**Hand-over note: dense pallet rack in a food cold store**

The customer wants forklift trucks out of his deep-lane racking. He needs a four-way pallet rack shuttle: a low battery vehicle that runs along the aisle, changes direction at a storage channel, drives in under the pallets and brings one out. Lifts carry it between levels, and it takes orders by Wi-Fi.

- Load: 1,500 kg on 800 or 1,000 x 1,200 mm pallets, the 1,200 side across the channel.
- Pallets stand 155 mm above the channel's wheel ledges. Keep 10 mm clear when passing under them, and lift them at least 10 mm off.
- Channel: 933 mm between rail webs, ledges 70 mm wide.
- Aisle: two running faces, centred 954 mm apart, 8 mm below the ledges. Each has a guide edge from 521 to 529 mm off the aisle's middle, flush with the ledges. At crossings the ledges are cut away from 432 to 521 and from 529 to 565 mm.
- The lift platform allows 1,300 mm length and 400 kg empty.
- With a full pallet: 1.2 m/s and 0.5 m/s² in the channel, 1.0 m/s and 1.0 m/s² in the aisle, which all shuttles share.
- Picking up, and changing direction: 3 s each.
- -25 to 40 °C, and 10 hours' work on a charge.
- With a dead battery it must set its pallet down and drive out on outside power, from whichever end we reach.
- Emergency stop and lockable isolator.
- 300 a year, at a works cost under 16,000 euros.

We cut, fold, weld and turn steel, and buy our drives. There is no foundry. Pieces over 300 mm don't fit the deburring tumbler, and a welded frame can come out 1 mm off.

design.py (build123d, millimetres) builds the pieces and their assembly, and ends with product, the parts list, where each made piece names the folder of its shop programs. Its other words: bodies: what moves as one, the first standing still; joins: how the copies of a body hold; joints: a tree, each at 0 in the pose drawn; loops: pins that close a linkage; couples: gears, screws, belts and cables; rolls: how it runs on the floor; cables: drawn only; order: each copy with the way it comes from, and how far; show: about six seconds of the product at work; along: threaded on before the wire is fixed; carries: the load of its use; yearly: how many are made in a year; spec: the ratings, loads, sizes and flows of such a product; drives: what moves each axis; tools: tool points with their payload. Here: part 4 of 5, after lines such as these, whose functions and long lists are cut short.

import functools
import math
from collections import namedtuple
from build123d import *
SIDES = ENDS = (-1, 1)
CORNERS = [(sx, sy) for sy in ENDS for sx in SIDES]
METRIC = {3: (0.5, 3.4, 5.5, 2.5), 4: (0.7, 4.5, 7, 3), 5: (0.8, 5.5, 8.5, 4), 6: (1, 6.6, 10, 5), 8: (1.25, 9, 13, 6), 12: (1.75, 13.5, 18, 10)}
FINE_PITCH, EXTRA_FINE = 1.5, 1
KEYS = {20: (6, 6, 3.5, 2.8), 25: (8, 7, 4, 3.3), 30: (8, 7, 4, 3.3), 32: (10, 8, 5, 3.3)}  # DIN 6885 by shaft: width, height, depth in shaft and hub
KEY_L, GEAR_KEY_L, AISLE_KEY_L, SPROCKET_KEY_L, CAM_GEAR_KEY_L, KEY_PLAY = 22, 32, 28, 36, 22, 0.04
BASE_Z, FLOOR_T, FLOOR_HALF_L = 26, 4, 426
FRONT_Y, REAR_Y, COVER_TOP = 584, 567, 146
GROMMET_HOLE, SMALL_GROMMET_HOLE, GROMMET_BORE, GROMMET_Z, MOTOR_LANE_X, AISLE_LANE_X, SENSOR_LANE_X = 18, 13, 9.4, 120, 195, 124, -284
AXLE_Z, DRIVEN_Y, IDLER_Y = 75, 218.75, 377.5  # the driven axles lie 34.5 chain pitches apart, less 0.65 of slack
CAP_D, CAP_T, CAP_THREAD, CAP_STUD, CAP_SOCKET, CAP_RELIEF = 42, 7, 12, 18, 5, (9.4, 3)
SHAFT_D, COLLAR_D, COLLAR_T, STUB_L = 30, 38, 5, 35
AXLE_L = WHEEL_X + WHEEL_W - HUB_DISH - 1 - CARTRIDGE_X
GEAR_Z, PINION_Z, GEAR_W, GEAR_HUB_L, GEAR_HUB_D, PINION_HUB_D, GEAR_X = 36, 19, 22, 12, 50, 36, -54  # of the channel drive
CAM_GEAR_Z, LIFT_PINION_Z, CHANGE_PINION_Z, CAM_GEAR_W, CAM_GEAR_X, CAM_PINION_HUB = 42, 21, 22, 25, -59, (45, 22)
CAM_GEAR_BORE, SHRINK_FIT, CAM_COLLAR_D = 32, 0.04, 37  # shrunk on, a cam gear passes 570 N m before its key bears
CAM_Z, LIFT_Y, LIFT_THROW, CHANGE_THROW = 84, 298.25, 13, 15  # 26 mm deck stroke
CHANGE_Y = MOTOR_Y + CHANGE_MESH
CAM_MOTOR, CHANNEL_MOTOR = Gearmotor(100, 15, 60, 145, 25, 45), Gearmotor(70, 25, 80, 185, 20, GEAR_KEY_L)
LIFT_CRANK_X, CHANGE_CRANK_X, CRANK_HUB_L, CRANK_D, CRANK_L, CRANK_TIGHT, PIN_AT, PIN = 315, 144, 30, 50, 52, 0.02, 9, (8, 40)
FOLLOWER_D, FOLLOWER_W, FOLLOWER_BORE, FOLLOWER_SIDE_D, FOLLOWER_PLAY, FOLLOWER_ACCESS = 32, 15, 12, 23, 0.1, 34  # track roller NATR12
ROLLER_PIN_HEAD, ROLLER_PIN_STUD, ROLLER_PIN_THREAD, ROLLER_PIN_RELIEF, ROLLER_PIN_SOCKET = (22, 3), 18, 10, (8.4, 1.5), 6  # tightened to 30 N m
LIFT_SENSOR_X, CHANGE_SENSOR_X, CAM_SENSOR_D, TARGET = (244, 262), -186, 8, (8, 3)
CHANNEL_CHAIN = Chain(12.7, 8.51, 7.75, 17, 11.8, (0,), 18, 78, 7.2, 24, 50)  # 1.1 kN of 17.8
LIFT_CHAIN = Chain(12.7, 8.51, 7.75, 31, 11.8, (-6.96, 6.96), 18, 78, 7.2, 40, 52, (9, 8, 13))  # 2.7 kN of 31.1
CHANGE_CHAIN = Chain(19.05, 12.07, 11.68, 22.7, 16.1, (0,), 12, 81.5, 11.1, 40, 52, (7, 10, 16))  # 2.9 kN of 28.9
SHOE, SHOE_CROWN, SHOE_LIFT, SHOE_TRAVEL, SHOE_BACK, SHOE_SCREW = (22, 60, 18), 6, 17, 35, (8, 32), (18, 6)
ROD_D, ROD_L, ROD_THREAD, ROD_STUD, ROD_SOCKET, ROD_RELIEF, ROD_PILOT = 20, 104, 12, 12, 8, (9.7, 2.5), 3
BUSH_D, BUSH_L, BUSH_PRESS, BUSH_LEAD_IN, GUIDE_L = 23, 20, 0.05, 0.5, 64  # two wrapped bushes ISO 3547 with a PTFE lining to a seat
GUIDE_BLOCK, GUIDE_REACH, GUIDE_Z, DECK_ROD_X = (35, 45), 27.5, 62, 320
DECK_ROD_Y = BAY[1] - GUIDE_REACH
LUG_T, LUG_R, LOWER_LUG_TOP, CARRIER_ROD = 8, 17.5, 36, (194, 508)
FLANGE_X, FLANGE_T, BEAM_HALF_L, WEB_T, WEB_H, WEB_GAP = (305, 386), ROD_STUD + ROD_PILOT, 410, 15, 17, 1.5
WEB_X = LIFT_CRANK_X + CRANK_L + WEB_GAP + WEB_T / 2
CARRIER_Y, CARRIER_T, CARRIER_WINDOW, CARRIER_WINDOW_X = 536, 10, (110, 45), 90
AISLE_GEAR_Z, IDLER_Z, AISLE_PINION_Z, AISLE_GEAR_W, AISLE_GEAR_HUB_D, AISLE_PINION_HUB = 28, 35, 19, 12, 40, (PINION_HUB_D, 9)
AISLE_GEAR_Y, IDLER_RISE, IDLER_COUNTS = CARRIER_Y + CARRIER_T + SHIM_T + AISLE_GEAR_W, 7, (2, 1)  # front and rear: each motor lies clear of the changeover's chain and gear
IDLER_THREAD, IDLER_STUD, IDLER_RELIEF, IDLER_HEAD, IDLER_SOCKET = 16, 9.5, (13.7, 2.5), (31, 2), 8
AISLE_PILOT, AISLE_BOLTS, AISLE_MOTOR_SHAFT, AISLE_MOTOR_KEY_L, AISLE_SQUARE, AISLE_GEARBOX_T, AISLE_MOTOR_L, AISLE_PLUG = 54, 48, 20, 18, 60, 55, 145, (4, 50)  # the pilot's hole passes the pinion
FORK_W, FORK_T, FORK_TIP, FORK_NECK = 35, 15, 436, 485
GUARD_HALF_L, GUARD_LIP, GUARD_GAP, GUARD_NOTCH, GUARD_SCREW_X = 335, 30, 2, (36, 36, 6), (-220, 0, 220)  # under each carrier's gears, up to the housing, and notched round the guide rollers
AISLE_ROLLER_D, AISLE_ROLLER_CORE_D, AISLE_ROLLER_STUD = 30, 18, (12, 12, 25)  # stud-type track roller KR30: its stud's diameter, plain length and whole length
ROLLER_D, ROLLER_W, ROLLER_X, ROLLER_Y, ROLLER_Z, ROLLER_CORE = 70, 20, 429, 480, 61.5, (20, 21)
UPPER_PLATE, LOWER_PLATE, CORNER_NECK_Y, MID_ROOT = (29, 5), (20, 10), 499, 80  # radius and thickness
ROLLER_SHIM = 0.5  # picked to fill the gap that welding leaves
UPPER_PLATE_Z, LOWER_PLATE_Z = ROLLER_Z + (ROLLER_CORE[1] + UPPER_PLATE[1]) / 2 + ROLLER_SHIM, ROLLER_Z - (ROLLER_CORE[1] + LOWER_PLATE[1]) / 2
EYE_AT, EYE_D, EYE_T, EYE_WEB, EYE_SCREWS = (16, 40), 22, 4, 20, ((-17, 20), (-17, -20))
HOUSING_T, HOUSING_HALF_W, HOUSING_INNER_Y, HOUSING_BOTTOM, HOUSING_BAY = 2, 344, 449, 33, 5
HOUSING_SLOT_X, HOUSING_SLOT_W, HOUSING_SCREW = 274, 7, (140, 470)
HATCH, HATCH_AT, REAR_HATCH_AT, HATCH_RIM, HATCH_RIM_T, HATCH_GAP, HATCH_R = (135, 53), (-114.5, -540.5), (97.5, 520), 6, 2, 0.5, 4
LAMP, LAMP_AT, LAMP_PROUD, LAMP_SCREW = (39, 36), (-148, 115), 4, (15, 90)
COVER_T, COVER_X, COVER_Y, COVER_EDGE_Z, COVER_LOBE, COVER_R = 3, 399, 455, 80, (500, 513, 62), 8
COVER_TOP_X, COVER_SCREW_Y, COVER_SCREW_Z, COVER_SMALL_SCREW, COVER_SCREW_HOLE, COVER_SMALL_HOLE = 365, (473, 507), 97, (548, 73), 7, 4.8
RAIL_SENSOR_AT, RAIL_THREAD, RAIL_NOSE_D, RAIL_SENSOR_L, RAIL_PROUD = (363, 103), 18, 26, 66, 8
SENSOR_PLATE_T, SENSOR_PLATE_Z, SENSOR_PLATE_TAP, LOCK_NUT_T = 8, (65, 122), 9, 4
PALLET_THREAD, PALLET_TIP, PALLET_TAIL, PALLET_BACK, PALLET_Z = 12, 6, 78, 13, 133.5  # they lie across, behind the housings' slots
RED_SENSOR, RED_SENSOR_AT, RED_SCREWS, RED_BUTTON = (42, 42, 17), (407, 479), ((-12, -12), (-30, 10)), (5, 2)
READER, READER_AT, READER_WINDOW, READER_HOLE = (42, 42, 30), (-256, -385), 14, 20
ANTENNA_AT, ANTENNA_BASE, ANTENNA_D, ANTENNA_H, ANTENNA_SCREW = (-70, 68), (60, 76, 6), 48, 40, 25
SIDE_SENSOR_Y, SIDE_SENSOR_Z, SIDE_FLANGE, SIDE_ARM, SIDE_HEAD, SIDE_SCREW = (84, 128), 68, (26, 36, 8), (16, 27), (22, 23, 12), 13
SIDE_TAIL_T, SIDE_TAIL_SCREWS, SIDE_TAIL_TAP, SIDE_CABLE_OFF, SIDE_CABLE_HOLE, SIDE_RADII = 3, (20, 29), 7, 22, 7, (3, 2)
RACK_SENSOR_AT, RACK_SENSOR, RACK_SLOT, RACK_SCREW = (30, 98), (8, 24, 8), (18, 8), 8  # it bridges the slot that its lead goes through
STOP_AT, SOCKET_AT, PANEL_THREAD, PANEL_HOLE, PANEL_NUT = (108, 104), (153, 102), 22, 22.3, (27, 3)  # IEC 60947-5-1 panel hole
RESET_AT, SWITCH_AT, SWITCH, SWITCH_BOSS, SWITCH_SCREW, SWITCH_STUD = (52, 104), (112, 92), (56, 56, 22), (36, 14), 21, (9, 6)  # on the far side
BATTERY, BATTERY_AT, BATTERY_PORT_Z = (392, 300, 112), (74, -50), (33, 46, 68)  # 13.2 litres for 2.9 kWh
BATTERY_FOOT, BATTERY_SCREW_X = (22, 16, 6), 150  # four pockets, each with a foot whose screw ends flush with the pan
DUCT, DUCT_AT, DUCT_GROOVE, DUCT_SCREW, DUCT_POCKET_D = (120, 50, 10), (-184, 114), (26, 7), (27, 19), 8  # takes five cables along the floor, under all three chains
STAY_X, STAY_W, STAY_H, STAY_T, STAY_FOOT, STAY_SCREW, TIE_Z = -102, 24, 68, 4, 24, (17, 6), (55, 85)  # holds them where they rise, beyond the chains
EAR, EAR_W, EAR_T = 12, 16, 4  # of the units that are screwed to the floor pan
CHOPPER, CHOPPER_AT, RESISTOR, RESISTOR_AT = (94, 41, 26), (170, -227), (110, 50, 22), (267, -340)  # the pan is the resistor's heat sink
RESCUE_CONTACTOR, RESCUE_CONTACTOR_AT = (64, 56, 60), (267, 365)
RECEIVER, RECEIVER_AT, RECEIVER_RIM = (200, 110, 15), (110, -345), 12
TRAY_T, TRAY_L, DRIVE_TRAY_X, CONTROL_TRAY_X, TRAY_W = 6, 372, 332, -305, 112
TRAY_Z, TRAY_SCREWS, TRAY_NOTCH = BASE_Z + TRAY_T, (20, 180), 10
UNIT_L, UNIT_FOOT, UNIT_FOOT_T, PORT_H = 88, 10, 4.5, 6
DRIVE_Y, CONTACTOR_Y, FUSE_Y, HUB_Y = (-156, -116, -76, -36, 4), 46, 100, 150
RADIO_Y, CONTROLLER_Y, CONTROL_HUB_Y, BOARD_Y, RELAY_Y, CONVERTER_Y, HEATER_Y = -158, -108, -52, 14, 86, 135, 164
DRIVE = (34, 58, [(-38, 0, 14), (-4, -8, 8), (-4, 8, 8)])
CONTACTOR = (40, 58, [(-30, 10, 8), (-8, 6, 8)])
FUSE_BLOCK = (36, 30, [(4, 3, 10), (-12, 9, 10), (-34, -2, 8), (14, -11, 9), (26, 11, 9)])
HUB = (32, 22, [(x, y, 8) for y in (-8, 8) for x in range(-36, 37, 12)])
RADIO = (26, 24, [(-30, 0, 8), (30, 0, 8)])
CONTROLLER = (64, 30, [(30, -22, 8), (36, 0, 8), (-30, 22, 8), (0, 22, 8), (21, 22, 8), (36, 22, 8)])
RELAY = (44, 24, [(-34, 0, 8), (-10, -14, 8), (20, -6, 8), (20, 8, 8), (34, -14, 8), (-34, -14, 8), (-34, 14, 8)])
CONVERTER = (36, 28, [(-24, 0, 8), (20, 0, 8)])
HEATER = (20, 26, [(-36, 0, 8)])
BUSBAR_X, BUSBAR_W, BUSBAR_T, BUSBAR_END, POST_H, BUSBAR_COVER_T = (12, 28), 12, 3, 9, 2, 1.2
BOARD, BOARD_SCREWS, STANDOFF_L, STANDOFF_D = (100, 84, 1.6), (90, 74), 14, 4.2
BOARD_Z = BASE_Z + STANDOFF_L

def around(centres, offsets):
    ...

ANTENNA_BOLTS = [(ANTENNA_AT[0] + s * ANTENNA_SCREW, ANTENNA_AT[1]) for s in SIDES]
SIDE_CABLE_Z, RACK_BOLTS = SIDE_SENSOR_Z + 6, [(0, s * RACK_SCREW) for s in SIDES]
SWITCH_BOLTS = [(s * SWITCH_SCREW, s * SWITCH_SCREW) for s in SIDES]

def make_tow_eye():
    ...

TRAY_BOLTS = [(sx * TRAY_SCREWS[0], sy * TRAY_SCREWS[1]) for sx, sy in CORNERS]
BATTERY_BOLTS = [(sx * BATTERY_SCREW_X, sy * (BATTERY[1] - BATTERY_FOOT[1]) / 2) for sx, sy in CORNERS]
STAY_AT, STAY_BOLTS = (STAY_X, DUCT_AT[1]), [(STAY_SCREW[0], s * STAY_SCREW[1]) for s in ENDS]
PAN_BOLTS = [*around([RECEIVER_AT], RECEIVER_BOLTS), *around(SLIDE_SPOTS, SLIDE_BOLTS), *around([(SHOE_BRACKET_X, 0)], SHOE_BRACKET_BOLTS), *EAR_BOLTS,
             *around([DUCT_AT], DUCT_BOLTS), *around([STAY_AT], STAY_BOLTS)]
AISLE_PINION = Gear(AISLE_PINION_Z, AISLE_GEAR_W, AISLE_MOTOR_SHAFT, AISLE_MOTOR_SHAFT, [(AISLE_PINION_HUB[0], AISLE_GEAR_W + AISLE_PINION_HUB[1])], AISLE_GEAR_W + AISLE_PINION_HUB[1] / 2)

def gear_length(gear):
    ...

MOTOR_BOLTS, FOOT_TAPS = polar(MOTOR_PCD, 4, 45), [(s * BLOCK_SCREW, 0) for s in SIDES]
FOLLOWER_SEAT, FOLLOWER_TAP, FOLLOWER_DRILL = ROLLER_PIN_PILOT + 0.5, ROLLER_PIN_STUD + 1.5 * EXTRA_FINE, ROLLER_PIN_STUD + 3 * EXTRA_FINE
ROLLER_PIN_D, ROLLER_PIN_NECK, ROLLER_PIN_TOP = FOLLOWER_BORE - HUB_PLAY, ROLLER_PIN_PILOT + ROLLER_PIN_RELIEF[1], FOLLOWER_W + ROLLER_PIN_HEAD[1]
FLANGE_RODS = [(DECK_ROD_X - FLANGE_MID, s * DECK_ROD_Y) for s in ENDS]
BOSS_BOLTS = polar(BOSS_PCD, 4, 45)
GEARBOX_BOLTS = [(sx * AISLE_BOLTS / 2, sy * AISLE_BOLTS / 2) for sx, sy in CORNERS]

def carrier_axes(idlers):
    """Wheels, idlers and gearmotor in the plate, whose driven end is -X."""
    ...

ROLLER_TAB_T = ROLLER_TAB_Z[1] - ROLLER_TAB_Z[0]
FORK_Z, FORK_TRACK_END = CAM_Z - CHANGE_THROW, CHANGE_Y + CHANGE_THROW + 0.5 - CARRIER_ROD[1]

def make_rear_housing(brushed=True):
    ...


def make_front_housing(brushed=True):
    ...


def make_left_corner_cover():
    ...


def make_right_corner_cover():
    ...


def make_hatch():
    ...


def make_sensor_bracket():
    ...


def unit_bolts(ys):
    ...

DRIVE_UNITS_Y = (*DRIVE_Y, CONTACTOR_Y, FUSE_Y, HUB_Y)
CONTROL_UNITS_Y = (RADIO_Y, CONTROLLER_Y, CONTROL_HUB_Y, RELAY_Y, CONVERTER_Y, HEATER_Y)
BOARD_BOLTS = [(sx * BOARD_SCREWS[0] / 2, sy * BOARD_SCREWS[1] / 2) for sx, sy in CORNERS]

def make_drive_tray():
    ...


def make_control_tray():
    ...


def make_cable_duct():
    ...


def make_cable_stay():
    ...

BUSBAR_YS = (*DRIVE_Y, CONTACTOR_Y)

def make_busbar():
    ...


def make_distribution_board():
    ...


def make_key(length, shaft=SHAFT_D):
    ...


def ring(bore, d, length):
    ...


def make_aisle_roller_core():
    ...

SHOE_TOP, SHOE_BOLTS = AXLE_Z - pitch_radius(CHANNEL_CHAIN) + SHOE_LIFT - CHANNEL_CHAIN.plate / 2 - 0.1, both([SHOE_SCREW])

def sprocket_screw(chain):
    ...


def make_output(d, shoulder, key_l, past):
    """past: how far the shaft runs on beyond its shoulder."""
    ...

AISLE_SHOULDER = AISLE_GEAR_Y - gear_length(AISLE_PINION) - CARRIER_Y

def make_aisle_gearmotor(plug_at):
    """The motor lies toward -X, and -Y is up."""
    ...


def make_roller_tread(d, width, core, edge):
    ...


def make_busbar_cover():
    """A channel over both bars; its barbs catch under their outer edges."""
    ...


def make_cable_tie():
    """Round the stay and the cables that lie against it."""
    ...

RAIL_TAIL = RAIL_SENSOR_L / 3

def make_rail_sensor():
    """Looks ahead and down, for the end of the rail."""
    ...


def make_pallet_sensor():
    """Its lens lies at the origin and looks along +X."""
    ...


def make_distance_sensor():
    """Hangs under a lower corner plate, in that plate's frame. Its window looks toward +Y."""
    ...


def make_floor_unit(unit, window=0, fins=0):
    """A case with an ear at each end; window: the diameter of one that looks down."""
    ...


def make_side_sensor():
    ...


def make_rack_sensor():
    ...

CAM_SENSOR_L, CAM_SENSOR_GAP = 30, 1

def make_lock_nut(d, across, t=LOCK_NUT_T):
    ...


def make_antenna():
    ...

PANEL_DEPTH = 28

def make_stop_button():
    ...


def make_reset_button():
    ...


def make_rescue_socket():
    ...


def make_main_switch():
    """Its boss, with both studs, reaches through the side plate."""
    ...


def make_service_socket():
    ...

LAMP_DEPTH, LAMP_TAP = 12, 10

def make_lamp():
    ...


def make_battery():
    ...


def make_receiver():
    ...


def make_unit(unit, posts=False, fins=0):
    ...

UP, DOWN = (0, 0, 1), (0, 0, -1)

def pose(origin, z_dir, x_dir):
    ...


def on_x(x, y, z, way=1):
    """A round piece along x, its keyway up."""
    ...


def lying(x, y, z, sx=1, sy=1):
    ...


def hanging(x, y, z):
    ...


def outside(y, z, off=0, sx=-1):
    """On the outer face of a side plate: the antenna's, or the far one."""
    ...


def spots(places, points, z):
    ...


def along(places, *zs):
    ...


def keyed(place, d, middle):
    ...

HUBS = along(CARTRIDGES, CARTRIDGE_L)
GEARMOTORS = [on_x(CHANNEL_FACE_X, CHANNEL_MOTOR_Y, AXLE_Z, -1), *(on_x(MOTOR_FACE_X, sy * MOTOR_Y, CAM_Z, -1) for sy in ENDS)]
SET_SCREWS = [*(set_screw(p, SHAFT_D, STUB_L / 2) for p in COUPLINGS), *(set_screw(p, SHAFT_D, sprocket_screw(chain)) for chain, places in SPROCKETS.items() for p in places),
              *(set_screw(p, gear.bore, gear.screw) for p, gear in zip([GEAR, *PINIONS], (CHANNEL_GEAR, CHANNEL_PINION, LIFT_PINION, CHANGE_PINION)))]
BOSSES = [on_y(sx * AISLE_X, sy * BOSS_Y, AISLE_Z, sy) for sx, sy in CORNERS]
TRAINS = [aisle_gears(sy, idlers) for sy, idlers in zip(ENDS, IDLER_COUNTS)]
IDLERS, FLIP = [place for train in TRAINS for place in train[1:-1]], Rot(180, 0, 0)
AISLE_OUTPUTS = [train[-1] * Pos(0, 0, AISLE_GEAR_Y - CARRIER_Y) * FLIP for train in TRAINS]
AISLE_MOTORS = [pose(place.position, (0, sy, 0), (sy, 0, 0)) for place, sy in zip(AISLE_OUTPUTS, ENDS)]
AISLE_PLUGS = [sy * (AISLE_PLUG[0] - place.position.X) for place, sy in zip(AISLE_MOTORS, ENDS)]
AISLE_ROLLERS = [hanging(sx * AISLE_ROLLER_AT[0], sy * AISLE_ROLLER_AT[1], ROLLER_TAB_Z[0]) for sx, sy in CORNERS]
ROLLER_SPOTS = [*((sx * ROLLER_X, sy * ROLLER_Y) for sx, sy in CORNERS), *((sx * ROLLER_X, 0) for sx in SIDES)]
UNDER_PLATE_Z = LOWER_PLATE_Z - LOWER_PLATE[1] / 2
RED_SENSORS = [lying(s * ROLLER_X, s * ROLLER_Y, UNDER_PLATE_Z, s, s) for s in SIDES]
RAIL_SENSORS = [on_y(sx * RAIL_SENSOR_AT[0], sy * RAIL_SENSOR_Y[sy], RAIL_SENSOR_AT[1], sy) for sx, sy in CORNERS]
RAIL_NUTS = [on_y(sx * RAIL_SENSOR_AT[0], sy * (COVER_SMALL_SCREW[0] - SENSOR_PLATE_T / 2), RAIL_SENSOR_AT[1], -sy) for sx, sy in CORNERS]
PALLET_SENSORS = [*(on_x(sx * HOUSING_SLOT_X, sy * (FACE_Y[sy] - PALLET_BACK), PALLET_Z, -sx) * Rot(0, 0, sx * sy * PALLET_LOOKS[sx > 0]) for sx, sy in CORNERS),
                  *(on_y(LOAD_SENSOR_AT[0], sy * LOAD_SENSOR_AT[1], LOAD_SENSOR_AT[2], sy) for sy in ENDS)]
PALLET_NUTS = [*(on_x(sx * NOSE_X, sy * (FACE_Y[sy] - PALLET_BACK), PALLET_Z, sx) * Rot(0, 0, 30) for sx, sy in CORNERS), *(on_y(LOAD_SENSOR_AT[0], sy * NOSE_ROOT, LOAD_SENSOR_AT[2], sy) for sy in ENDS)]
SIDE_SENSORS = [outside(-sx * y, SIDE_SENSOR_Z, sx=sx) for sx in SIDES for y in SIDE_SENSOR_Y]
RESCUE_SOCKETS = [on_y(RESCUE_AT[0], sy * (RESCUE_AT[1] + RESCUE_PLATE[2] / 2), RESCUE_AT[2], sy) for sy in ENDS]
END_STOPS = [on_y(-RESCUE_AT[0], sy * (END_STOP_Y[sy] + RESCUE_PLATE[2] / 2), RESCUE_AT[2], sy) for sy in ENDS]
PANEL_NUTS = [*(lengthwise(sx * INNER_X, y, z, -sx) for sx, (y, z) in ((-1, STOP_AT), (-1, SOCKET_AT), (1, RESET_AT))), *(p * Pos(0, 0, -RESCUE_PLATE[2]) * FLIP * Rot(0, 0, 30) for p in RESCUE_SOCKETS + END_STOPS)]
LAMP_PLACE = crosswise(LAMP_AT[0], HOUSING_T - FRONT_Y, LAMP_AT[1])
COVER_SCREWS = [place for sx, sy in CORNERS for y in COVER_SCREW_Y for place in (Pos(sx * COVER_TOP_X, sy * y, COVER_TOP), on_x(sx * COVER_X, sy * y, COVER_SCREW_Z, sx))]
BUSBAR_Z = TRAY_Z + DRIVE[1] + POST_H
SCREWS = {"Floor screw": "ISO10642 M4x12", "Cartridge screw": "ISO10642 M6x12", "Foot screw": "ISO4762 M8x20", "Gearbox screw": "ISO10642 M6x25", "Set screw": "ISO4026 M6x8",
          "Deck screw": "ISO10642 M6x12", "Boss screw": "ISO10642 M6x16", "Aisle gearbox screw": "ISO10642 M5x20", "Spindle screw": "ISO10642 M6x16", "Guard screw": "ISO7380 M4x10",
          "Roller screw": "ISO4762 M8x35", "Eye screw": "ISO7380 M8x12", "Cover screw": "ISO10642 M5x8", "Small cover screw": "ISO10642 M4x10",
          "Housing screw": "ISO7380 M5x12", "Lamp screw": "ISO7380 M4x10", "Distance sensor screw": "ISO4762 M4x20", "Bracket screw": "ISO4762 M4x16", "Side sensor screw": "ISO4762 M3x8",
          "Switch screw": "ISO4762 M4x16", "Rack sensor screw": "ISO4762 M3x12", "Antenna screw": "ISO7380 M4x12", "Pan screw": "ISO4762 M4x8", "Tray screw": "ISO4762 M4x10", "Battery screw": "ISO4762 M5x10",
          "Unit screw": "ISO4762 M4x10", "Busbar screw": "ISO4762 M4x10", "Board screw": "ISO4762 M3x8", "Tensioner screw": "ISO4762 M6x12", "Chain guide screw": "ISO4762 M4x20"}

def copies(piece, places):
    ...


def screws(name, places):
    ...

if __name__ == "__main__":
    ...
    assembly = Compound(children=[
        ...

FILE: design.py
        *copies(make_key(AISLE_MOTOR_KEY_L, AISLE_MOTOR_SHAFT), [keyed(train[-1], AISLE_MOTOR_SHAFT, gear_length(AISLE_PINION) / 2) for train in TRAINS]),  # Aisle pinion key
        AISLE_MOTORS[0] * make_aisle_gearmotor(AISLE_PLUGS[0]),  # Front aisle gearmotor-1
        AISLE_OUTPUTS[0] * make_output(AISLE_MOTOR_SHAFT, AISLE_SHOULDER, AISLE_MOTOR_KEY_L, gear_length(AISLE_PINION)),  # Front aisle gearmotor output-1
        AISLE_MOTORS[1] * make_aisle_gearmotor(AISLE_PLUGS[1]),  # Rear aisle gearmotor-1
        AISLE_OUTPUTS[1] * make_output(AISLE_MOTOR_SHAFT, AISLE_SHOULDER, AISLE_MOTOR_KEY_L, gear_length(AISLE_PINION)),  # Rear aisle gearmotor output-1
        *screws("Aisle gearbox screw", spots(AISLE_MOTORS, GEARBOX_BOLTS, CARRIER_T)),  # Aisle gearbox screw
        *copies(make_aisle_roller_core(), AISLE_ROLLERS),  # Aisle roller core
        *copies(make_roller_tread(AISLE_ROLLER_D, FOLLOWER_W - 1, AISLE_ROLLER_CORE_D, 0.6), along(AISLE_ROLLERS, FOLLOWER_W / 2)),  # Aisle roller

        *copies(ring(8.2, *ROLLER_CORE), [Pos(x, y, ROLLER_Z - ROLLER_CORE[1] / 2) for x, y in ROLLER_SPOTS]),  # Guide roller core
        *copies(make_roller_tread(ROLLER_D, ROLLER_W, ROLLER_CORE[0], 2.5), [Pos(x, y, ROLLER_Z) for x, y in ROLLER_SPOTS]),  # Guide roller
        *copies(ring(8.2, 14, ROLLER_SHIM), [Pos(x, y, ROLLER_Z + ROLLER_CORE[1] / 2) for x, y in ROLLER_SPOTS]),  # Roller shim
        *screws("Roller screw", [Pos(x, y, UPPER_PLATE_Z + UPPER_PLATE[1] / 2) for x, y in ROLLER_SPOTS]),  # Roller screw
        lying(-ROLLER_X, 0, UNDER_PLATE_Z - EYE_T / 2, -1) * make_tow_eye(),  # Tow eye-1
        *screws("Eye screw", spots([lying(-ROLLER_X, 0, UNDER_PLATE_Z, -1)], EYE_SCREWS, EYE_T)),  # Eye screw
        *copies(make_rail_sensor(), RAIL_SENSORS),  # Rail sensor
        *copies(make_lock_nut(RAIL_THREAD, 24), RAIL_NUTS),  # Rail sensor nut
        *copies(make_pallet_sensor(), PALLET_SENSORS),  # Pallet sensor
        *copies(make_lock_nut(PALLET_THREAD, 17), PALLET_NUTS),  # Pallet sensor nut
        *copies(make_distance_sensor(), RED_SENSORS),  # Distance sensor
        Pos(*READER_AT, BASE_Z) * make_floor_unit(READER, window=READER_WINDOW),  # Code reader-1
        *screws("Distance sensor screw", [p * hanging(x, y, 4 - RED_SENSOR[2]) for p in RED_SENSORS for x, y in RED_SCREWS]),  # Distance sensor screw
        *copies(make_sensor_bracket(), SIDE_SENSORS),  # Sensor bracket
        *screws("Bracket screw", spots(SIDE_SENSORS, [(0, s * SIDE_SCREW) for s in SIDES], SIDE_FLANGE[2])),  # Bracket screw
        *copies(make_side_sensor(), SIDE_SENSORS),  # Side sensor
        *screws("Side sensor screw", [p * on_x(SIDE_ARM[0] / 2 + SIDE_TAIL_T, 0, z) for p in SIDE_SENSORS for z in SIDE_TAIL_SCREWS]),  # Side sensor screw
        outside(*RACK_SENSOR_AT) * make_rack_sensor(),  # Rack sensor-1
        *screws("Rack sensor screw", spots([outside(*RACK_SENSOR_AT)], RACK_BOLTS, RACK_SENSOR[2] - 2)),  # Rack sensor screw
        outside(*ANTENNA_AT) * make_antenna(),  # Antenna-1
        *screws("Antenna screw", [outside(y, z, ANTENNA_BASE[2]) for y, z in ANTENNA_BOLTS]),  # Antenna screw
        *copies(make_stop_button(), [outside(*STOP_AT), *END_STOPS]),  # Stop button
        outside(*SOCKET_AT) * make_service_socket(),  # Service socket-1
        outside(*RESET_AT, sx=1) * make_reset_button(),  # Reset button-1
        *copies(make_rescue_socket(), RESCUE_SOCKETS),  # Rescue socket
        *copies(make_lock_nut(PANEL_THREAD, *PANEL_NUT), PANEL_NUTS),  # Panel nut
        outside(*SWITCH_AT, sx=1) * make_main_switch(),  # Main switch-1
        *screws("Switch screw", spots([outside(*SWITCH_AT, sx=1)], SWITCH_BOLTS, SIDE_FLANGE[2])),  # Switch screw

        Pos(0, -FRONT_Y, COVER_TOP) * make_front_housing(),  # Front housing-1
        lying(0, REAR_Y, COVER_TOP, -1, -1) * make_rear_housing(),  # Rear housing-1
        *screws("Housing screw", [Pos(sx * HOUSING_SCREW[0], sy * HOUSING_SCREW[1], COVER_TOP) for sx, sy in CORNERS]),  # Housing screw
        *copies(make_hatch(), [Pos(*at, COVER_TOP - HOUSING_T) for at in (HATCH_AT, REAR_HATCH_AT)]),  # Hatch
        LAMP_PLACE * make_lamp(),  # Status lamp-1
        *screws("Lamp screw", spots([LAMP_PLACE], [(s * LAMP_SCREW[0], LAMP_SCREW[1] - LAMP_AT[1]) for s in SIDES], HOUSING_T)),  # Lamp screw
        *copies(make_left_corner_cover(), [lying(s * COVER_X, s * COVER_Y, COVER_TOP, s, s) for s in SIDES]),  # Left corner cover
        *copies(make_right_corner_cover(), [lying(-s * COVER_X, s * COVER_Y, COVER_TOP, -s, -s) for s in SIDES]),  # Right corner cover
        *screws("Cover screw", COVER_SCREWS),  # Cover screw
        *screws("Small cover screw", [on_x(sx * COVER_X, sy * COVER_SMALL_SCREW[0], COVER_SMALL_SCREW[1], sx) for sx, sy in CORNERS]),  # Small cover screw

        Pos(*BATTERY_AT, BASE_Z) * make_battery(),  # Battery-1
        *screws("Battery screw", spots([Pos(*BATTERY_AT)], BATTERY_BOLTS, BASE_Z + BATTERY_FOOT[2])),  # Battery screw
        Pos(*RECEIVER_AT, BASE_Z) * make_receiver(),  # Charging receiver-1
        Pos(*CHOPPER_AT, BASE_Z) * make_floor_unit(CHOPPER),  # Brake chopper-1
        pose((*RESISTOR_AT, BASE_Z), UP, (0, 1, 0)) * make_floor_unit(RESISTOR, fins=6),  # Brake resistor-1
        pose((*RESCUE_CONTACTOR_AT, BASE_Z), UP, (0, 1, 0)) * make_floor_unit(RESCUE_CONTACTOR),  # Rescue contactor-1
        Pos(*DUCT_AT, BASE_Z) * make_cable_duct(),  # Cable duct-1
        Pos(*STAY_AT, BASE_Z) * make_cable_stay(),  # Cable stay-1
        *copies(make_cable_tie(), [Pos(*STAY_AT, z) for z in TIE_Z]),  # Cable tie
        *screws("Pan screw", [Pos(x, y, BASE_Z + EAR_T) for x, y in PAN_BOLTS]),  # Pan screw
        Pos(DRIVE_TRAY_X, 0, TRAY_Z - TRAY_T / 2) * make_drive_tray(),  # Drive tray-1
        Pos(CONTROL_TRAY_X, 0, TRAY_Z - TRAY_T / 2) * make_control_tray(),  # Control tray-1
        *screws("Tray screw", [Pos(x, y, TRAY_Z) for x, y in around([(DRIVE_TRAY_X, 0), (CONTROL_TRAY_X, 0)], TRAY_BOLTS)]),  # Tray screw
        *copies(make_unit(DRIVE, True, 9), [Pos(DRIVE_TRAY_X, y, TRAY_Z) for y in DRIVE_Y]),  # Servo drive
        Pos(DRIVE_TRAY_X, CONTACTOR_Y, TRAY_Z) * make_unit(CONTACTOR, True),  # Contactor-1
        Pos(DRIVE_TRAY_X, FUSE_Y, TRAY_Z) * make_unit(FUSE_BLOCK),  # Fuse block-1
        *copies(make_unit(HUB), [Pos(DRIVE_TRAY_X, HUB_Y, TRAY_Z), Pos(CONTROL_TRAY_X, CONTROL_HUB_Y, TRAY_Z)]),  # Sensor hub
        Pos(CONTROL_TRAY_X, RADIO_Y, TRAY_Z) * make_unit(RADIO),  # Radio-1
        Pos(CONTROL_TRAY_X, CONTROLLER_Y, TRAY_Z) * make_unit(CONTROLLER),  # Controller-1
        Pos(CONTROL_TRAY_X, RELAY_Y, TRAY_Z) * make_unit(RELAY),  # Safety relay-1
        Pos(CONTROL_TRAY_X, CONVERTER_Y, TRAY_Z) * make_unit(CONVERTER, fins=9),  # Converter-1
        Pos(CONTROL_TRAY_X, HEATER_Y, TRAY_Z) * make_unit(HEATER, fins=9),  # Heater-1
        *screws("Unit screw", [Pos(tx + x, y, TRAY_Z + UNIT_FOOT_T) for tx, ys in ((DRIVE_TRAY_X, DRIVE_UNITS_Y), (CONTROL_TRAY_X, CONTROL_UNITS_Y)) for x, y in unit_bolts(ys)]),  # Unit screw
        *copies(make_busbar(), [Pos(DRIVE_TRAY_X + x, 0, BUSBAR_Z + BUSBAR_T / 2) for x in BUSBAR_X]),  # Busbar
        *screws("Busbar screw", [Pos(DRIVE_TRAY_X + x, y, BUSBAR_Z + BUSBAR_T) for x in BUSBAR_X for y in BUSBAR_YS]),  # Busbar screw
        Pos(DRIVE_TRAY_X + sum(BUSBAR_X) / 2, (BUSBAR_YS[0] + BUSBAR_YS[-1]) / 2, BUSBAR_Z) * make_busbar_cover(),  # Busbar cover-1
        *copies(ring(3, STANDOFF_D, STANDOFF_L), spots([Pos(CONTROL_TRAY_X, BOARD_Y)], BOARD_BOLTS, BASE_Z)),  # Standoff
        Pos(CONTROL_TRAY_X, BOARD_Y, BOARD_Z) * make_distribution_board(),  # Distribution board-1
        *screws("Board screw", spots([Pos(CONTROL_TRAY_X, BOARD_Y)], BOARD_BOLTS, BOARD_Z + BOARD[2])),  # Board screw
    ])


# ---------------------------------------------------------------- the product

def n(piece, *numbers):
    return [f"{piece}-{k}" for k in numbers]


def every(piece, count):
    return n(piece, *range(1, count + 1))


def batch(piece, k, size):
    """The k-th set of that many copies."""
    return n(piece, *range(size * (k - 1) + 1, size * k + 1))


def thread(d, start, end, pitch=None, male=False):
    return {"male": male, "d": d, "pitch": pitch or METRIC[d][0], "from": list(start), "to": list(end)}


def threads(d, points, top, depth):
    return [thread(d, (x, y, top), (x, y, top - depth)) for x, y in points]


def made(material, finish, *names, **more):
    return {name: {"folder": name.lower().replace(" ", "_"), "material": material, "finish": finish, **more} for name in names}


def bought(name, finish, grams, material="steel", **more):
    return {"bought": name, "finish": finish, "grams": grams, "material": material, **more}


def pair(first, second, name, finishes, grams, **more):
    return {first: bought(name, finishes[0], grams[0], **more), second: bought(name, finishes[1], grams[1])}


YELLOW, GREY, BRIGHT, BLACK = "#f5a800 paint", "#77777b paint", "zinc steel", "blackened steel"
S355, S235, C45, ALLOY = "structural steel S355", "mild steel S235", "steel C45", "alloy steel 42CrMo4"
POSTS = threads(4, [(x, 0) for x in BUSBAR_X], DRIVE[1] + POST_H, 10)
PANEL = [thread(PANEL_THREAD, (0, 0, 0), (0, 0, -PANEL_DEPTH), FINE_PITCH, True)]
SERVO = "48 V servo gearmotor with spring brake and absolute encoder"


def stud(d, relief, length, pitch=None):
    return [thread(d, (0, 0, -relief[1]), (0, 0, -length), pitch, True)]


def sprocket(name, chain, grams):
    z = sprocket_screw(chain)
    return bought(f"sprocket {name}, {chain.teeth} hardened teeth, 30 bore with keyway", BLACK, grams, threads=[thread(6, (-chain.hub / 2, 0, z), (-SHAFT_D / 2, 0, z))])


PIECES = {
    **made(S355, YELLOW, "Antenna side plate", "Side plate", "Cross member", "Front end wall", "Rear end wall", "Wall rib", "Wall bridge", "Short bridge", "Corner block"),
    **made(S355, YELLOW, "Front nose plate", "Rear nose plate", "Upper lug", "Guide block"),
    **{name: entry for end, idlers in zip(("Front", "Rear"), IDLER_COUNTS) for name, entry in
       made(S355, YELLOW, f"{end} carrier plate", threads=[thread(IDLER_THREAD, (*at, CARRIER_T / 2), (*at, -CARRIER_T / 2), FINE_PITCH) for at in carrier_axes(idlers)[1]]).items()},
    **made(S355, YELLOW, "Roller tab", threads=[thread(AISLE_ROLLER_STUD[0], (0, 0, ROLLER_TAB_T), (0, 0, AISLE_ROLLER_STUD[1] + 1), FINE_PITCH)]),
    **made("wear steel 450 HB", YELLOW, "Beam web"), **made(ALLOY, YELLOW, "Carrier fork"),
    **made(S355, YELLOW, "Lower lug", threads=[thread(ROD_THREAD, (0, 0, ROD_STUD / 2), (0, 0, -ROD_STUD / 2), FINE_PITCH)]),
    **made(S355, YELLOW, "Beam flange", threads=[thread(ROD_THREAD, (*at, FLANGE_T / 2), (*at, ROD_PILOT - FLANGE_T / 2), FINE_PITCH) for at in FLANGE_RODS]),
    **made(S235, YELLOW, "Upper corner plate", "Lower corner plate", "Upper mid plate", "Lower mid plate", "Corner bracket", "Sensor plate", "Socket plate", "Housing tab", "Floor pan", "Deck", "Deck end plate", "Cable stay"),
    **made("steel DC01", GREY, "Front housing", "Rear housing", "Left corner cover", "Right corner cover", "Front gear guard", "Rear gear guard"),
    **made(S355, BRIGHT, "Bearing block", "Crank block", "Motor plate", "Channel motor plate", "Pinion plate"), **made("galvanised steel DX51D", BRIGHT, "Block shim"), **made(ALLOY, BRIGHT, "Tow eye"),
    **made(C45, BLACK, "Cartridge", "Axle spacer", "Coupling", "Sprocket spacer", "Aisle boss", "Aisle spacer", "End washer"),
    **made(C45, "#6f6f73 paint", "Wheel hub", "Aisle hub"),
    **made(C45, BRIGHT, "Axle cap", threads=stud(CAP_THREAD, CAP_RELIEF, CAP_STUD)),
    **made(C45, "chrome", "Guide rod", threads=stud(ROD_THREAD, ROD_RELIEF, ROD_STUD, FINE_PITCH)),
    **made(ALLOY, BLACK, "Roller pin", threads=[thread(ROLLER_PIN_THREAD, (0, 0, -ROLLER_PIN_NECK), (0, 0, -ROLLER_PIN_STUD), EXTRA_FINE, True)]),
    **made(ALLOY, BLACK, "Idler pin", threads=stud(IDLER_THREAD, IDLER_RELIEF, IDLER_STUD, FINE_PITCH)),
    **made(ALLOY, BLACK, "Drive axle", "Idler axle", threads=threads(CAP_THREAD, [(0, 0)], AXLE_L, CAP_STUD + 2)),
    **made(ALLOY, BLACK, "Cross shaft", "Lift camshaft", "Changeover camshaft", "Idle spindle", "Drive spindle"),  # all 42CrMo4 is bought quenched and tempered
    **{name: entry for label, throw in (("Lift crank", LIFT_THROW), ("Changeover crank", CHANGE_THROW)) for name, entry in
       made(ALLOY, BLACK, label, threads=[thread(ROLLER_PIN_THREAD, (-throw, 0, CRANK_L - FOLLOWER_SEAT), (-throw, 0, CRANK_L - FOLLOWER_TAP), EXTRA_FINE)]).items()},
    **made("case-hardening steel 16MnCr5", BLACK, "Gear", "Pinion", "Cam gear", "Lift pinion", "Changeover pinion", "Aisle gear", "Aisle idler", "Aisle pinion"),
    **made("rubber", "#ecdc32 plastic", "Wheel tread"), **made("rubber", "#2c2622 plastic", "Aisle tread"),
    **made("rubber NBR", "#6c6c70 plastic", "Grip strip"),
    **made("ABS", "#77777b plastic", "Hatch"), **made("acetal (POM)", "black plastic", "Cable duct", "Chain guide"), **made(S235, BRIGHT, "Tensioner bracket"),
    **made("aluminium 6061-T6", "aluminium", "Sensor bracket"),
    **made("aluminium 5052-H32", "aluminium", "Drive tray", "Control tray"),
    **made("copper", "copper", "Busbar"),
    **made("FR4", "green plastic", "Distribution board"),
    **{name: {"bought": size, "finish": BRIGHT} for name, size in SCREWS.items()},
    "Crank pin": bought("spring pin ISO 8752 8x40", BLACK, 10), "Standoff": {"bought": "STANDOFF M3x14"}, "Tensioner washer": {"bought": "ISO7089 M6", "finish": BRIGHT},
    "Blanking plug": bought("blanking plug for a 34 hole", "#f5a800 plastic", 3, "HDPE"),
    "Guide bush": bought("wrapped bush ISO 3547 20 x 23 x 20, steel-backed with a PTFE lining", "steel", 15),
    "Rod wiper": bought("wiper ring 20 x 26 x 4, for -40 C", "black rubber", 1.5, "rubber NBR"),
    **{f"{kind} bearing {part}": {"bought": f"BEARING {number}"} for kind, number in (("Aisle", 6205), ("Idler", 6005)) for part in ("inner", "outer")},
    **pair("Axle bearing inner", "Axle bearing outer", "sealed ball bearing 6206-2RS C3", ("steel", "steel"), (65, 135)),
    **pair("Shaft bearing inner", "Shaft bearing outer", "sealed ball bearing 6006-2RS C3", ("steel", "steel"), (40, 80)),
    **pair("Crank bearing inner", "Crank bearing outer", "sealed ball bearing 6908-2RS C3", ("steel", "steel"), (40, 72)),
    **pair("Guide roller core", "Guide roller", "guide roller 70 x 20, polyamide on a sealed ball bearing", ("steel", "white plastic"), (45, 115)),
    **pair("Aisle roller core", "Aisle roller", "stud-type needle track roller KR30-PP, hardened, as a guide roller", ("steel", "steel"), (45, 43),
           threads=[thread(AISLE_ROLLER_STUD[0], *((0, 0, -z) for z in AISLE_ROLLER_STUD[1:]), FINE_PITCH, True)]),
    **pair("Channel gearmotor", "Channel gearmotor output", f"{SERVO}, 1 kW, planetary 6:1", ("black paint", "steel"), (6600, 280), threads=threads(6, MOTOR_BOLTS, 0, 13)),
    **pair("Lift gearmotor", "Lift gearmotor output", f"{SERVO}, 600 W, planetary 100:1, for the lift", ("black paint", "steel"), (6400, 400), threads=threads(6, MOTOR_BOLTS, 0, 13)),
    **pair("Changeover gearmotor", "Changeover gearmotor output", f"{SERVO}, 600 W, planetary 100:1, for the changeover", ("black paint", "steel"), (6400, 400), threads=threads(6, MOTOR_BOLTS, 0, 13)),
    **{name: entry for end in ("Front", "Rear") for name, entry in
       pair(f"{end} aisle gearmotor", f"{end} aisle gearmotor output", f"{SERVO}, 600 W, hypoid 10:1, {end.lower()} hand", ("black paint", "steel"), (3600, 150), threads=threads(5, GEARBOX_BOLTS, 0, 11)).items()},

    "Cam follower": bought("needle track roller NATR12-PP, hardened", "steel", 67),
    "Sprocket": sprocket("08B-1", CHANNEL_CHAIN, 360), "Lift sprocket": sprocket("08B-2", LIFT_CHAIN, 650), "Changeover sprocket": sprocket("12B-1", CHANGE_CHAIN, 600),
    "Channel chain": bought("roller chain ISO 606 08B-1, 87 links, one of them cranked", BLACK, 780),
    "Lift chain": bought("roller chain ISO 606 08B-2, two lengths of 47 links joined by two M8 chain turnbuckles", BLACK, 1900),
    "Changeover chain": bought("roller chain ISO 606 12B-1, two lengths of 47 links joined by two M10 chain turnbuckles", BLACK, 2600),
    "Chain tensioner": bought("chain tensioning shoe, 22 mm polyethylene on a tapped steel back", "#2e7d46 plastic", 135,
                              threads=[thread(6, (SHOE[0] / 2 + SHOE_BACK[0], y, z), (SHOE[0] / 2, y, z)) for y, z in SHOE_BOLTS]),
    "Chain slide": bought("chain slide, 22 mm polyethylene", "#2e7d46 plastic", 18, "HDPE"),
    **{name: bought("parallel key DIN 6885 A {}x{}x{}".format(*KEYS[shaft][:2], length), "steel", grams) for name, shaft, length, grams in
       (("Key", SHAFT_D, KEY_L, 9), ("Gear key", SHAFT_D, GEAR_KEY_L, 13), ("Aisle key", SHAFT_D, AISLE_KEY_L, 11), ("Sprocket key", SHAFT_D, SPROCKET_KEY_L, 15), ("Cam gear key", CAM_GEAR_BORE, CAM_GEAR_KEY_L, 12),
        ("Pinion key", CHANNEL_MOTOR.shaft, CHANNEL_MOTOR.key, 9), ("Cam pinion key", CAM_MOTOR.shaft, CAM_MOTOR.key, 19), ("Aisle pinion key", AISLE_MOTOR_SHAFT, AISLE_MOTOR_KEY_L, 5))},
    "Shim": bought("shim washer 25 x 32 x 1", "steel", 3), "Sprocket shim": bought("shim washer 30 x 37 x 0.5", "steel", 1.5), "Roller shim": bought("shim washer DIN 988 8 x 14, 0.2 to 0.8 thick", "steel", 0.4),
    **{name: bought(f"split rubber grommet, hole {hole}", "black rubber", grams, "rubber")
       for name, hole, grams in (("Grommet", GROMMET_HOLE, 3), ("Small grommet", SMALL_GROMMET_HOLE, 1.5), ("Sensor grommet", SIDE_CABLE_HOLE, 0.7))},
    "Cable tie": bought("cable tie 3.6 x 100", "black plastic", 0.4, "PA6"), "Busbar cover": bought("clip-on insulating cover profile for two busbars", "#50555c plastic", 18, "PVC"),
    "Panel nut": bought("lock nut M22 x 1.5", "nickel", 6, "brass", threads=[thread(PANEL_THREAD, (0, 0, PANEL_NUT[1]), (0, 0, 0), FINE_PITCH)]),
    "Rail sensor": bought("photoelectric sensor M18, 24 V 30 mA", "white plastic", 60, "PBT-GF30", inside="#55555a plastic", threads=[thread(RAIL_THREAD, (0, 0, RAIL_TAIL), (0, 0, -RAIL_TAIL), EXTRA_FINE, True)]),
    "Pallet sensor": bought("photoelectric sensor M12 with side optics and background suppression, 24 V 25 mA", "nickel", 35, "brass", inside="#7a1418 plastic",
                            threads=[thread(PALLET_THREAD, (0, 0, -PALLET_THREAD), (0, 0, -PALLET_TAIL), EXTRA_FINE, True)]),
    "Distance sensor": bought("laser distance sensor, 24 V 60 mA", "#e0203c plastic", 70, "ABS", inside="black plastic"),
    "Code reader": bought("Data Matrix position code reader, 24 V 100 mA", "#30343a plastic", 70, "ABS", inside="black plastic"),
    "Side sensor": bought("time-of-flight laser obstacle sensor, 4 m, 24 V 30 mA", "#d8d8dc plastic", 25, "ABS"),
    "Rack sensor": bought("miniature photoelectric sensor, 150 mm range, 24 V 15 mA", "#b4b4b8 plastic", 10, "PBT-GF30"),
    "Cam sensor": bought("inductive sensor M8, 2 mm range, 24 V 10 mA", "nickel", 15, threads=[thread(CAM_SENSOR_D, (0, 0, 0), (0, 0, CAM_SENSOR_L), EXTRA_FINE, True)]),
    **{f"{name} sensor nut": bought(f"lock nut M{d} x 1", "nickel", grams, "brass", threads=[thread(d, (0, 0, LOCK_NUT_T), (0, 0, 0), EXTRA_FINE)])
       for name, d, grams in (("Cam", CAM_SENSOR_D, 3), ("Pallet", PALLET_THREAD, 5), ("Rail", RAIL_THREAD, 8))},
    "Antenna": bought("Wi-Fi dome antenna 2.4 and 5 GHz", "#2a2a2c plastic", 120, "ASA"),
    "Stop button": bought("emergency stop button 22 mm, two break contacts, 24 V 2 A", "#e0203c plastic", 50, "PA6", threads=PANEL),
    "Reset button": bought("push button 22 mm, one make contact, 24 V 2 A", "#2458b0 plastic", 30, "PA6", threads=PANEL),
    "Main switch": bought("lockable battery isolator switch 58 V 150 A", "#c0281e plastic", 160, "PA6-GF30"),
    "Rescue socket": bought("touch-proof panel socket 22 mm, two poles 58 V 25 A and two pilot contacts", "black plastic", 40, "PA6", threads=PANEL),
    "Service socket": bought("Ethernet panel socket 22 mm", "#9a9a9e plastic", 35, "PA6", inside="black plastic", threads=PANEL),
    "Status lamp": bought("LED status lamp, 24 V 1 W", "#14d08c plastic", 35, "PC", threads=threads(4, [(s * LAMP_SCREW[0], LAMP_SCREW[1] - LAMP_AT[1]) for s in SIDES], 0, LAMP_TAP)),
    "Battery": bought("lithium iron phosphate battery 48 V 60 Ah, 15 cells, cold-store type with protection (BMS), thermistors, insulation, self-heating mats and a fused charge socket", "stainless steel", 28000),
    "Charging receiver": bought("inductive charging receiver 48 V 1 kW", "#30343a plastic", 1500, "PA6-GF30"),
    "Servo drive": bought("servo drive 48 V 25 A, 70 A peak, with brake output and safe torque off", "#2f4f7f paint", 450, "aluminium", threads=POSTS),
    "Contactor": bought("two-pole DC contactor 48 V 150 A with precharge and mirror contact, coil 24 V 4 W", "black plastic", 450, "PBT-GF30", threads=POSTS),
    "Fuse block": bought("fuse block 58 V, 100 A main and 7.5 A control, with through terminals", "#8a2a22 plastic", 200, "PBT-GF30"),
    "Rescue contactor": bought("DC changeover contactor 48 V 150 A, break before make, coil 48 V 8 W, with two blocking diodes", "black plastic", 520, "PBT-GF30"),
    "Brake chopper": bought("brake chopper for a 48 V bus, 40 A, switching at 56 V", "#2f4f7f paint", 160, "aluminium"),
    "Brake resistor": bought("aluminium-housed brake resistor 1.5 ohm 100 W with thermal switch", "aluminium", 260, "aluminium"),
    "Sensor hub": bought("fieldbus sensor hub, fourteen M8 ports, 24 V", "#e0a020 plastic", 200, "PBT-GF30"),
    "Radio": bought("industrial Wi-Fi client, 24 V 4 W", "#50555c paint", 200, "aluminium"),
    "Controller": bought("programmable controller, 24 V 8 W", "#9aa0a6 paint", 400, "aluminium"),
    "Safety relay": bought("two-channel safety relay, 24 V 2 W", "#f0d020 plastic", 180, "PA6"),
    "Converter": bought("DC converter 48 V to 24 V 150 W", "aluminium", 300, "aluminium"),
    "Heater": bought("PTC cabinet heater 24 V 20 W with thermostat and thermal fuse", "aluminium", 120, "aluminium"),  # against dew; all units are rated to -30 C
}

END_NAMES = ("front", "rear")
AXLES = every("Drive axle", 4) + every("Idler axle", 4)
SPINDLE_NAMES = ["Drive spindle-1", *every("Idle spindle", 2), "Drive spindle-2"]
CRANK_NAMES = every("Lift crank", 4) + every("Changeover crank", 4)
CAMSHAFT_NAMES = every("Lift camshaft", 2) + every("Changeover camshaft", 2)
CAM_SPROCKET_NAMES, CAM_SPACER_NAMES = every("Lift sprocket", 2) + every("Changeover sprocket", 2), every("Sprocket spacer", 2) + every("Sprocket shim", 2)
NOSE_NAMES = every("Front nose plate", 2) + every("Rear nose plate", 2)
SIDE_NAMES, END_WALL_NAMES, CARRIER_NAMES = ["Antenna side plate-1", "Side plate-1"], ["Front end wall-1", "Rear end wall-1"], ["Front carrier plate-1", "Rear carrier plate-1"]
GUARD_NAMES = ["Front gear guard-1", "Rear gear guard-1"]
WALL_NAMES = every("Cross member", 2) + END_WALL_NAMES
PINION_NAMES = ["Pinion-1", "Lift pinion-1", "Changeover pinion-1"]
PINION_KEY_NAMES = ["Pinion key-1", *every("Cam pinion key", 2)]
MOTOR_NAMES = ("Channel gearmotor", "Lift gearmotor", "Changeover gearmotor")
AISLE_MOTOR_NAMES = ("Front aisle gearmotor", "Rear aisle gearmotor")
COVER_NAMES = ["Left corner cover-1", "Right corner cover-1", "Right corner cover-2", "Left corner cover-2"]
GEARED = {1: 1, 4: 2}  # the first and the last camshaft carry a gear, and so do the first and the last aisle wheel
IDLER_NUMBERS = ((1, 2), (3,))
GEAR_SET = ["Gear key-1", "Gear-1", "Set screw-11"]


def channel_wheel(k):
    return [AXLES[k - 1], *batch("Axle bearing inner", k, 2), *(f"{p}-{k}" for p in ("Axle spacer", "Key", "Wheel hub", "Wheel tread", "Axle cap")),
            *([f"Coupling-{k}", f"Key-{k + 8}", f"Set screw-{k}"] if k <= 4 else [])]


def sprocket_set(e):
    return [f"Key-{e + 16}", f"Sprocket-{e}", f"Set screw-{e + 4}"]


def cam_sprocket_set(c):
    return [f"Sprocket key-{c}", CAM_SPROCKET_NAMES[c - 1], f"Set screw-{c + 6}"]


def channel_shaft(e):
    return [f"Cross shaft-{e}", *channel_wheel(2 * e - 1), *channel_wheel(2 * e), *n("Key", 2 * e + 11, 2 * e + 12), *sprocket_set(e), *([*GEAR_SET, "Shaft bearing inner-5"] if e == 2 else [])]


def cam_body(c):
    return [CAMSHAFT_NAMES[c - 1], *CRANK_NAMES[2 * c - 2:2 * c], *(name for p in ("Crank pin", "Cam follower", "Roller pin", "Crank bearing inner") for name in batch(p, c, 2)),
            f"Shaft bearing inner-{c}", CAM_SPACER_NAMES[c - 1], *cam_sprocket_set(c), *(f"{p}-{GEARED[c]}" for p in ("Cam gear", "Cam gear key") if c in GEARED)]


def aisle_wheel(k):
    return [SPINDLE_NAMES[k - 1], *(name for p in ("Aisle bearing inner", "End washer", "Spindle screw") for name in batch(p, k, 2)),
            *(f"{p}-{k}" for p in ("Aisle spacer", "Shim", "Aisle key", "Aisle hub", "Aisle tread")), *([f"Aisle gear-{GEARED[k]}", f"Aisle key-{GEARED[k] + 4}"] if k in GEARED else [])]


def carrier_body(e):
    return [CARRIER_NAMES[e - 1], GUARD_NAMES[e - 1], *batch("Guard screw", e, len(GUARD_SCREW_X)), f"{AISLE_MOTOR_NAMES[e - 1]}-1", *batch("Guide bush", e + 2, 4), *batch("Rod wiper", e + 2, 4), *batch("Boss screw", e, 2 * len(BOSS_BOLTS)), *batch("Aisle gearbox screw", e, 4), *batch("Aisle bearing outer", e, 4),
            *(name for p in ("Carrier fork", "Roller tab", "Aisle boss", "Aisle roller core") for name in batch(p, e, 2)),
            *(name for i in IDLER_NUMBERS[e - 1] for name in (f"Idler pin-{i}", f"Idler bearing inner-{i}", f"Shim-{i + 4}"))]


CAM_BODIES = ["front lift camshaft", "rear lift camshaft", "front changeover camshaft", "rear changeover camshaft"]
CAM_JOINTS = ["lift", "rear lift", "front changeover", "changeover"]
CAM_YS = (-LIFT_Y, LIFT_Y, -CHANGE_Y, CHANGE_Y)
MOTOR_BODIES = ("channel motor", "lift motor", "changeover motor")
AISLE_WHEEL_NAMES = ["front aisle travel", "front aisle idler", "rear aisle idler", "rear aisle travel"]

BODIES = {
    "frame": SIDE_NAMES,
    "deck": ["Deck-1", *every("Deck end plate", 4), *every("Grip strip", 2), *every("Beam flange", 2), *every("Beam web", 2), *every("Deck screw", 12), *every("Guide rod", 4)],
    **{f"{end} channel shaft": channel_shaft(e) for e, end in enumerate(END_NAMES, 1)},
    **{f"channel idler {k}": channel_wheel(k + 4) for k in range(1, 5)},
    **{name: cam_body(c) for c, name in enumerate(CAM_BODIES, 1)},
    **{name: [f"{MOTOR_NAMES[k]} output-1", PINION_KEY_NAMES[k], PINION_NAMES[k], f"Set screw-{k + 12}", *([f"Crank bearing inner-{k + 8}"] if k else [])] for k, name in enumerate(MOTOR_BODIES)},
    **{f"{end} carrier": carrier_body(e) for e, end in enumerate(END_NAMES, 1)},
    **{f"{name} wheel": aisle_wheel(k) for k, name in enumerate(AISLE_WHEEL_NAMES, 1)},
    **{f"idler gear {i}": [f"Aisle idler-{i}", f"Idler bearing outer-{i}"] for numbers in IDLER_NUMBERS for i in numbers},
    **{f"{end} aisle motor": [f"{AISLE_MOTOR_NAMES[e - 1]} output-1", f"Aisle pinion key-{e}", f"Aisle pinion-{e}", f"Set screw-{e + len(SET_SCREWS)}"] for e, end in enumerate(END_NAMES, 1)},
    **{f"guide roller {k}": [f"Guide roller-{k}"] for k in range(1, 7)},
    **{f"aisle roller {k}": [f"Aisle roller-{k}"] for k in range(1, 5)},
}

X, Y, Z = [1, 0, 0], [0, 1, 0], [0, 0, 1]


def hinge(name, on, moves, at, axis, **more):
    return {"name": name, "type": "hinge", "on": on, "moves": moves, "at": list(at), "axis": axis, **more}


JOINTS = [
    hinge("channel travel", "frame", "rear channel shaft", (0, DRIVEN_Y, AXLE_Z), X), hinge("front channel", "frame", "front channel shaft", (0, -DRIVEN_Y, AXLE_Z), X),
    *(hinge(f"channel idler {k}", "frame", f"channel idler {k}", p.position, X) for k, p in enumerate(HUBS[4:], 1)),
    *(hinge(name, "frame", body, (0, y, CAM_Z), X, **({"range": [0, 180]} if c in GEARED else {})) for c, (name, body, y) in enumerate(zip(CAM_JOINTS, CAM_BODIES, CAM_YS), 1)),
    *(hinge(name, "frame", name, p.position, X) for name, p in zip(MOTOR_BODIES, GEARMOTORS)),
    {"name": "deck", "type": "slide", "on": "frame", "moves": "deck", "at": [DECK_ROD_X, DECK_ROD_Y, GUIDE_Z + GUIDE_L / 2], "axis": Z, "range": [0, 2 * LIFT_THROW]},
    *({"name": f"{end} carrier", "type": "slide", "on": "frame", "moves": f"{end} carrier", "at": [CARRIER_ROD[0], sy * CARRIER_ROD[1], FORK_Z], "axis": Z, "range": [0, 2 * CHANGE_THROW]} for end, sy in zip(END_NAMES, ENDS)),
    *(hinge(name, f"{END_NAMES[k // 2]} carrier", f"{name} wheel", p.position, Y) for k, (name, p) in enumerate(zip(AISLE_WHEEL_NAMES, BOSSES))),
    *(hinge(f"idler gear {i}", f"{end} carrier", f"idler gear {i}", IDLERS[i - 1].position, Y) for end, numbers in zip(END_NAMES, IDLER_NUMBERS) for i in numbers),
    *(hinge(f"{end} aisle motor", f"{end} carrier", f"{end} aisle motor", p.position, Y) for end, p in zip(END_NAMES, AISLE_MOTORS)),
    *(hinge(f"guide roller {k}", "frame", f"guide roller {k}", (x, y, ROLLER_Z), Z) for k, (x, y) in enumerate(ROLLER_SPOTS, 1)),
    *(hinge(f"aisle roller {k + 1}", f"{END_NAMES[k // 2]} carrier", f"aisle roller {k + 1}", p.position, Z) for k, p in enumerate(along(AISLE_ROLLERS, FOLLOWER_W / 2))),
]

LOOPS = [
    *({"type": "slot", "between": ["deck", CAM_BODIES[sy > 0]], "at": [WEB_X, sy * LIFT_Y, CAM_Z - LIFT_THROW], "axis": X, "along": Y} for sy in ENDS),
    *({"type": "slot", "between": [f"{END_NAMES[sy > 0]} carrier", CAM_BODIES[2 + (sy > 0)]], "at": [CARRIER_ROD[0] + (FORK_W - FORK_T) / 2, sy * CHANGE_Y, FORK_Z], "axis": X, "along": Y} for sy in ENDS),
]


def geared(*wheels):
    """wheels: joint, copy and teeth of each, from the driven axis to its motor."""
    return [{"follows": b[0], "drive": a[0], "ratio": -a[2] / b[2], "between": [b[1], a[1]]} for a, b in zip(wheels, wheels[1:])]


COUPLES = [
    *geared(("channel travel", "Gear-1", GEAR_Z), ("channel motor", "Pinion-1", PINION_Z)),
    *geared(("lift", "Cam gear-1", CAM_GEAR_Z), ("lift motor", "Lift pinion-1", LIFT_PINION_Z)),
    *geared(("changeover", "Cam gear-2", CAM_GEAR_Z), ("changeover motor", "Changeover pinion-1", CHANGE_PINION_Z)),
    *(couple for e, end in enumerate(END_NAMES, 1) for couple in geared((f"{end} aisle travel", f"Aisle gear-{e}", AISLE_GEAR_Z), *((f"idler gear {i}", f"Aisle idler-{i}", IDLER_Z) for i in IDLER_NUMBERS[e - 1]),
                                                                        (f"{end} aisle motor", f"Aisle pinion-{e}", AISLE_PINION_Z))),
    {"follows": "front channel", "drive": "channel travel", "ratio": 1, "between": ["Sprocket-1", "Sprocket-2"], "belt": "Channel chain-1"},
    {"follows": "rear lift", "drive": "lift", "ratio": 1, "between": ["Lift sprocket-2", "Lift sprocket-1"], "belt": "Lift chain-1"},
    {"follows": "front changeover", "drive": "changeover", "ratio": 1, "between": ["Changeover sprocket-1", "Changeover sprocket-2"], "belt": "Changeover chain-1"},
]


def drive(joint, motor, rated, peak, speed):
    return {"joint": joint, "by": [f"{motor}-1", f"{motor} output-1"], "rated": rated, "peak": peak, "speed": speed, "brake": True}


# What each gives after its losses, and what a full pallet asks of it
LIFT_RATED = 304
DRIVES = [
    drive("channel travel", "Channel gearmotor", 34, 100, 1380),
    *(drive(f"{end} aisle travel", motor, 25, 75, 1220) for end, motor in zip(END_NAMES, AISLE_MOTOR_NAMES)),
    drive("lift", "Lift gearmotor", LIFT_RATED, 490, 90),  # the gearbox's 155 and 250 N m x 2, half a turn in 2 s; 200 N m at mid-stroke
    drive("changeover", "Changeover gearmotor", 290, 468, 90),  # the same x 1.9; 280 N m with the bushes' friction at the cranks' full lever, about 200 where the wheels take the load
]

# Frame, deck beams and carriers are MAG welded in jigs, the beams in stitches on alternate sides, ribs, bridges and lugs in flush bevels; seats and threads are finished afterwards.
JOINS = [
    *([name, side, "weld"] for name in WALL_NAMES for side in SIDE_NAMES), *([rib, name, "weld"] for k, name in enumerate(WALL_NAMES) for rib in batch("Wall rib", k % 2 + 1, 2)),
    *([f"Wall bridge-{e}", f"Cross member-{e}", "weld"] for e in (1, 2)), *([f"Short bridge-{k}", END_WALL_NAMES[k > 3], "weld"] for k in range(1, 9)),
    *([tab, bridge, "weld"] for tab, bridge in zip(every("Housing tab", 4), n("Short bridge", 2, 3, 5, 6))),
    *([f"Corner block-{k + 1}", name, "weld"] for k, nose in enumerate(NOSE_NAMES) for name in (nose, END_WALL_NAMES[k // 2], SIDE_NAMES[k % 2])),
    *([f"Blanking plug-{k + 1}", SIDE_NAMES[k % 2], "snap"] for k in range(4)), *(["Busbar cover-1", name, "snap"] for name in every("Busbar", 2)),
    *([nose, END_WALL_NAMES[k // 2], "weld"] for k, nose in enumerate(NOSE_NAMES)), *([f"Socket plate-{e}", nose, "weld"] for e, nose in enumerate(NOSE_NAMES[1::2] + NOSE_NAMES[::2], 1)),
    *([f"{p}-{k}", nose, "weld"] for k, nose in enumerate(NOSE_NAMES, 1) for p in ("Upper corner plate", "Lower corner plate", "Corner bracket", "Sensor plate")),
    *([f"{p}-{k + 1}", END_WALL_NAMES[k // 2], "weld"] for k in range(4) for p in ("Upper lug", "Lower lug", "Guide block")),
    *([f"{p}-{k}", side, "weld"] for k, side in enumerate(SIDE_NAMES, 1) for p in ("Upper mid plate", "Lower mid plate")),
    *([name, "Deck-1", "weld"] for name in every("Deck end plate", 4)), *([name, "Deck-1", "glue"] for name in every("Grip strip", 2)),
    *([f"Beam web-{k}", f"Beam flange-{k}", "weld"] for k in (1, 2)), *([f"{p}-{k + 1}", CARRIER_NAMES[k // 2], "weld"] for k in range(4) for p in ("Carrier fork", "Roller tab")),
    *([name, seat, "press"] for k, seat in enumerate(every("Guide block", 4) + every("Carrier fork", 4), 1) for p in ("Guide bush", "Rod wiper") for name in batch(p, k, 2)),
    *([f"Aisle hub-{k}", name, "press"] for k, name in enumerate(SPINDLE_NAMES, 1)),
    *([f"Wheel tread-{k}", f"Wheel hub-{k}", "overmould"] for k in range(1, 9)), *([f"Aisle tread-{k}", f"Aisle hub-{k}", "overmould"] for k in range(1, 5)),
    *([other, name, "press"] for k, name in enumerate(CRANK_NAMES) for other in (f"Crank pin-{k + 1}", CAMSHAFT_NAMES[k // 2])),
    *([f"Cam gear-{j}", CAMSHAFT_NAMES[c - 1], "press"] for c, j in GEARED.items()),
    *([f"Crank bearing inner-{k}", name, "press"] for k, name in enumerate(CRANK_NAMES + PINION_NAMES[1:], 1)), *([f"Crank bearing outer-{k}", f"Crank block-{k}", "press"] for k in range(1, 9)),
    *([f"Crank bearing outer-{e + 8}", f"Pinion plate-{e}", "glue"] for e in (1, 2)),
    *([f"Shaft bearing inner-{k}", name, "press"] for k, name in enumerate(CAMSHAFT_NAMES + ["Cross shaft-2"], 1)),
    *([f"Shaft bearing outer-{k}", name, "press"] for k, name in enumerate(every("Bearing block", 4) + ["Channel motor plate-1"], 1)),
    *([f"Axle bearing outer-{k + 1}", f"Cartridge-{k // 2 + 1}", "press"] for k in range(16)), *([f"Aisle bearing outer-{k + 1}", f"Aisle boss-{k // 2 + 1}", "press"] for k in range(8)),
    *([f"Axle bearing inner-{k + 1}", AXLES[k // 2], "press"] for k in range(16)), *([f"Aisle bearing inner-{k + 1}", SPINDLE_NAMES[k // 2], "press"] for k in range(8)),
    *([f"Idler bearing outer-{i}", f"Aisle idler-{i}", "press"] for numbers in IDLER_NUMBERS for i in numbers), *([name, "Cable stay-1", "tie"] for name in every("Cable tie", 2)),
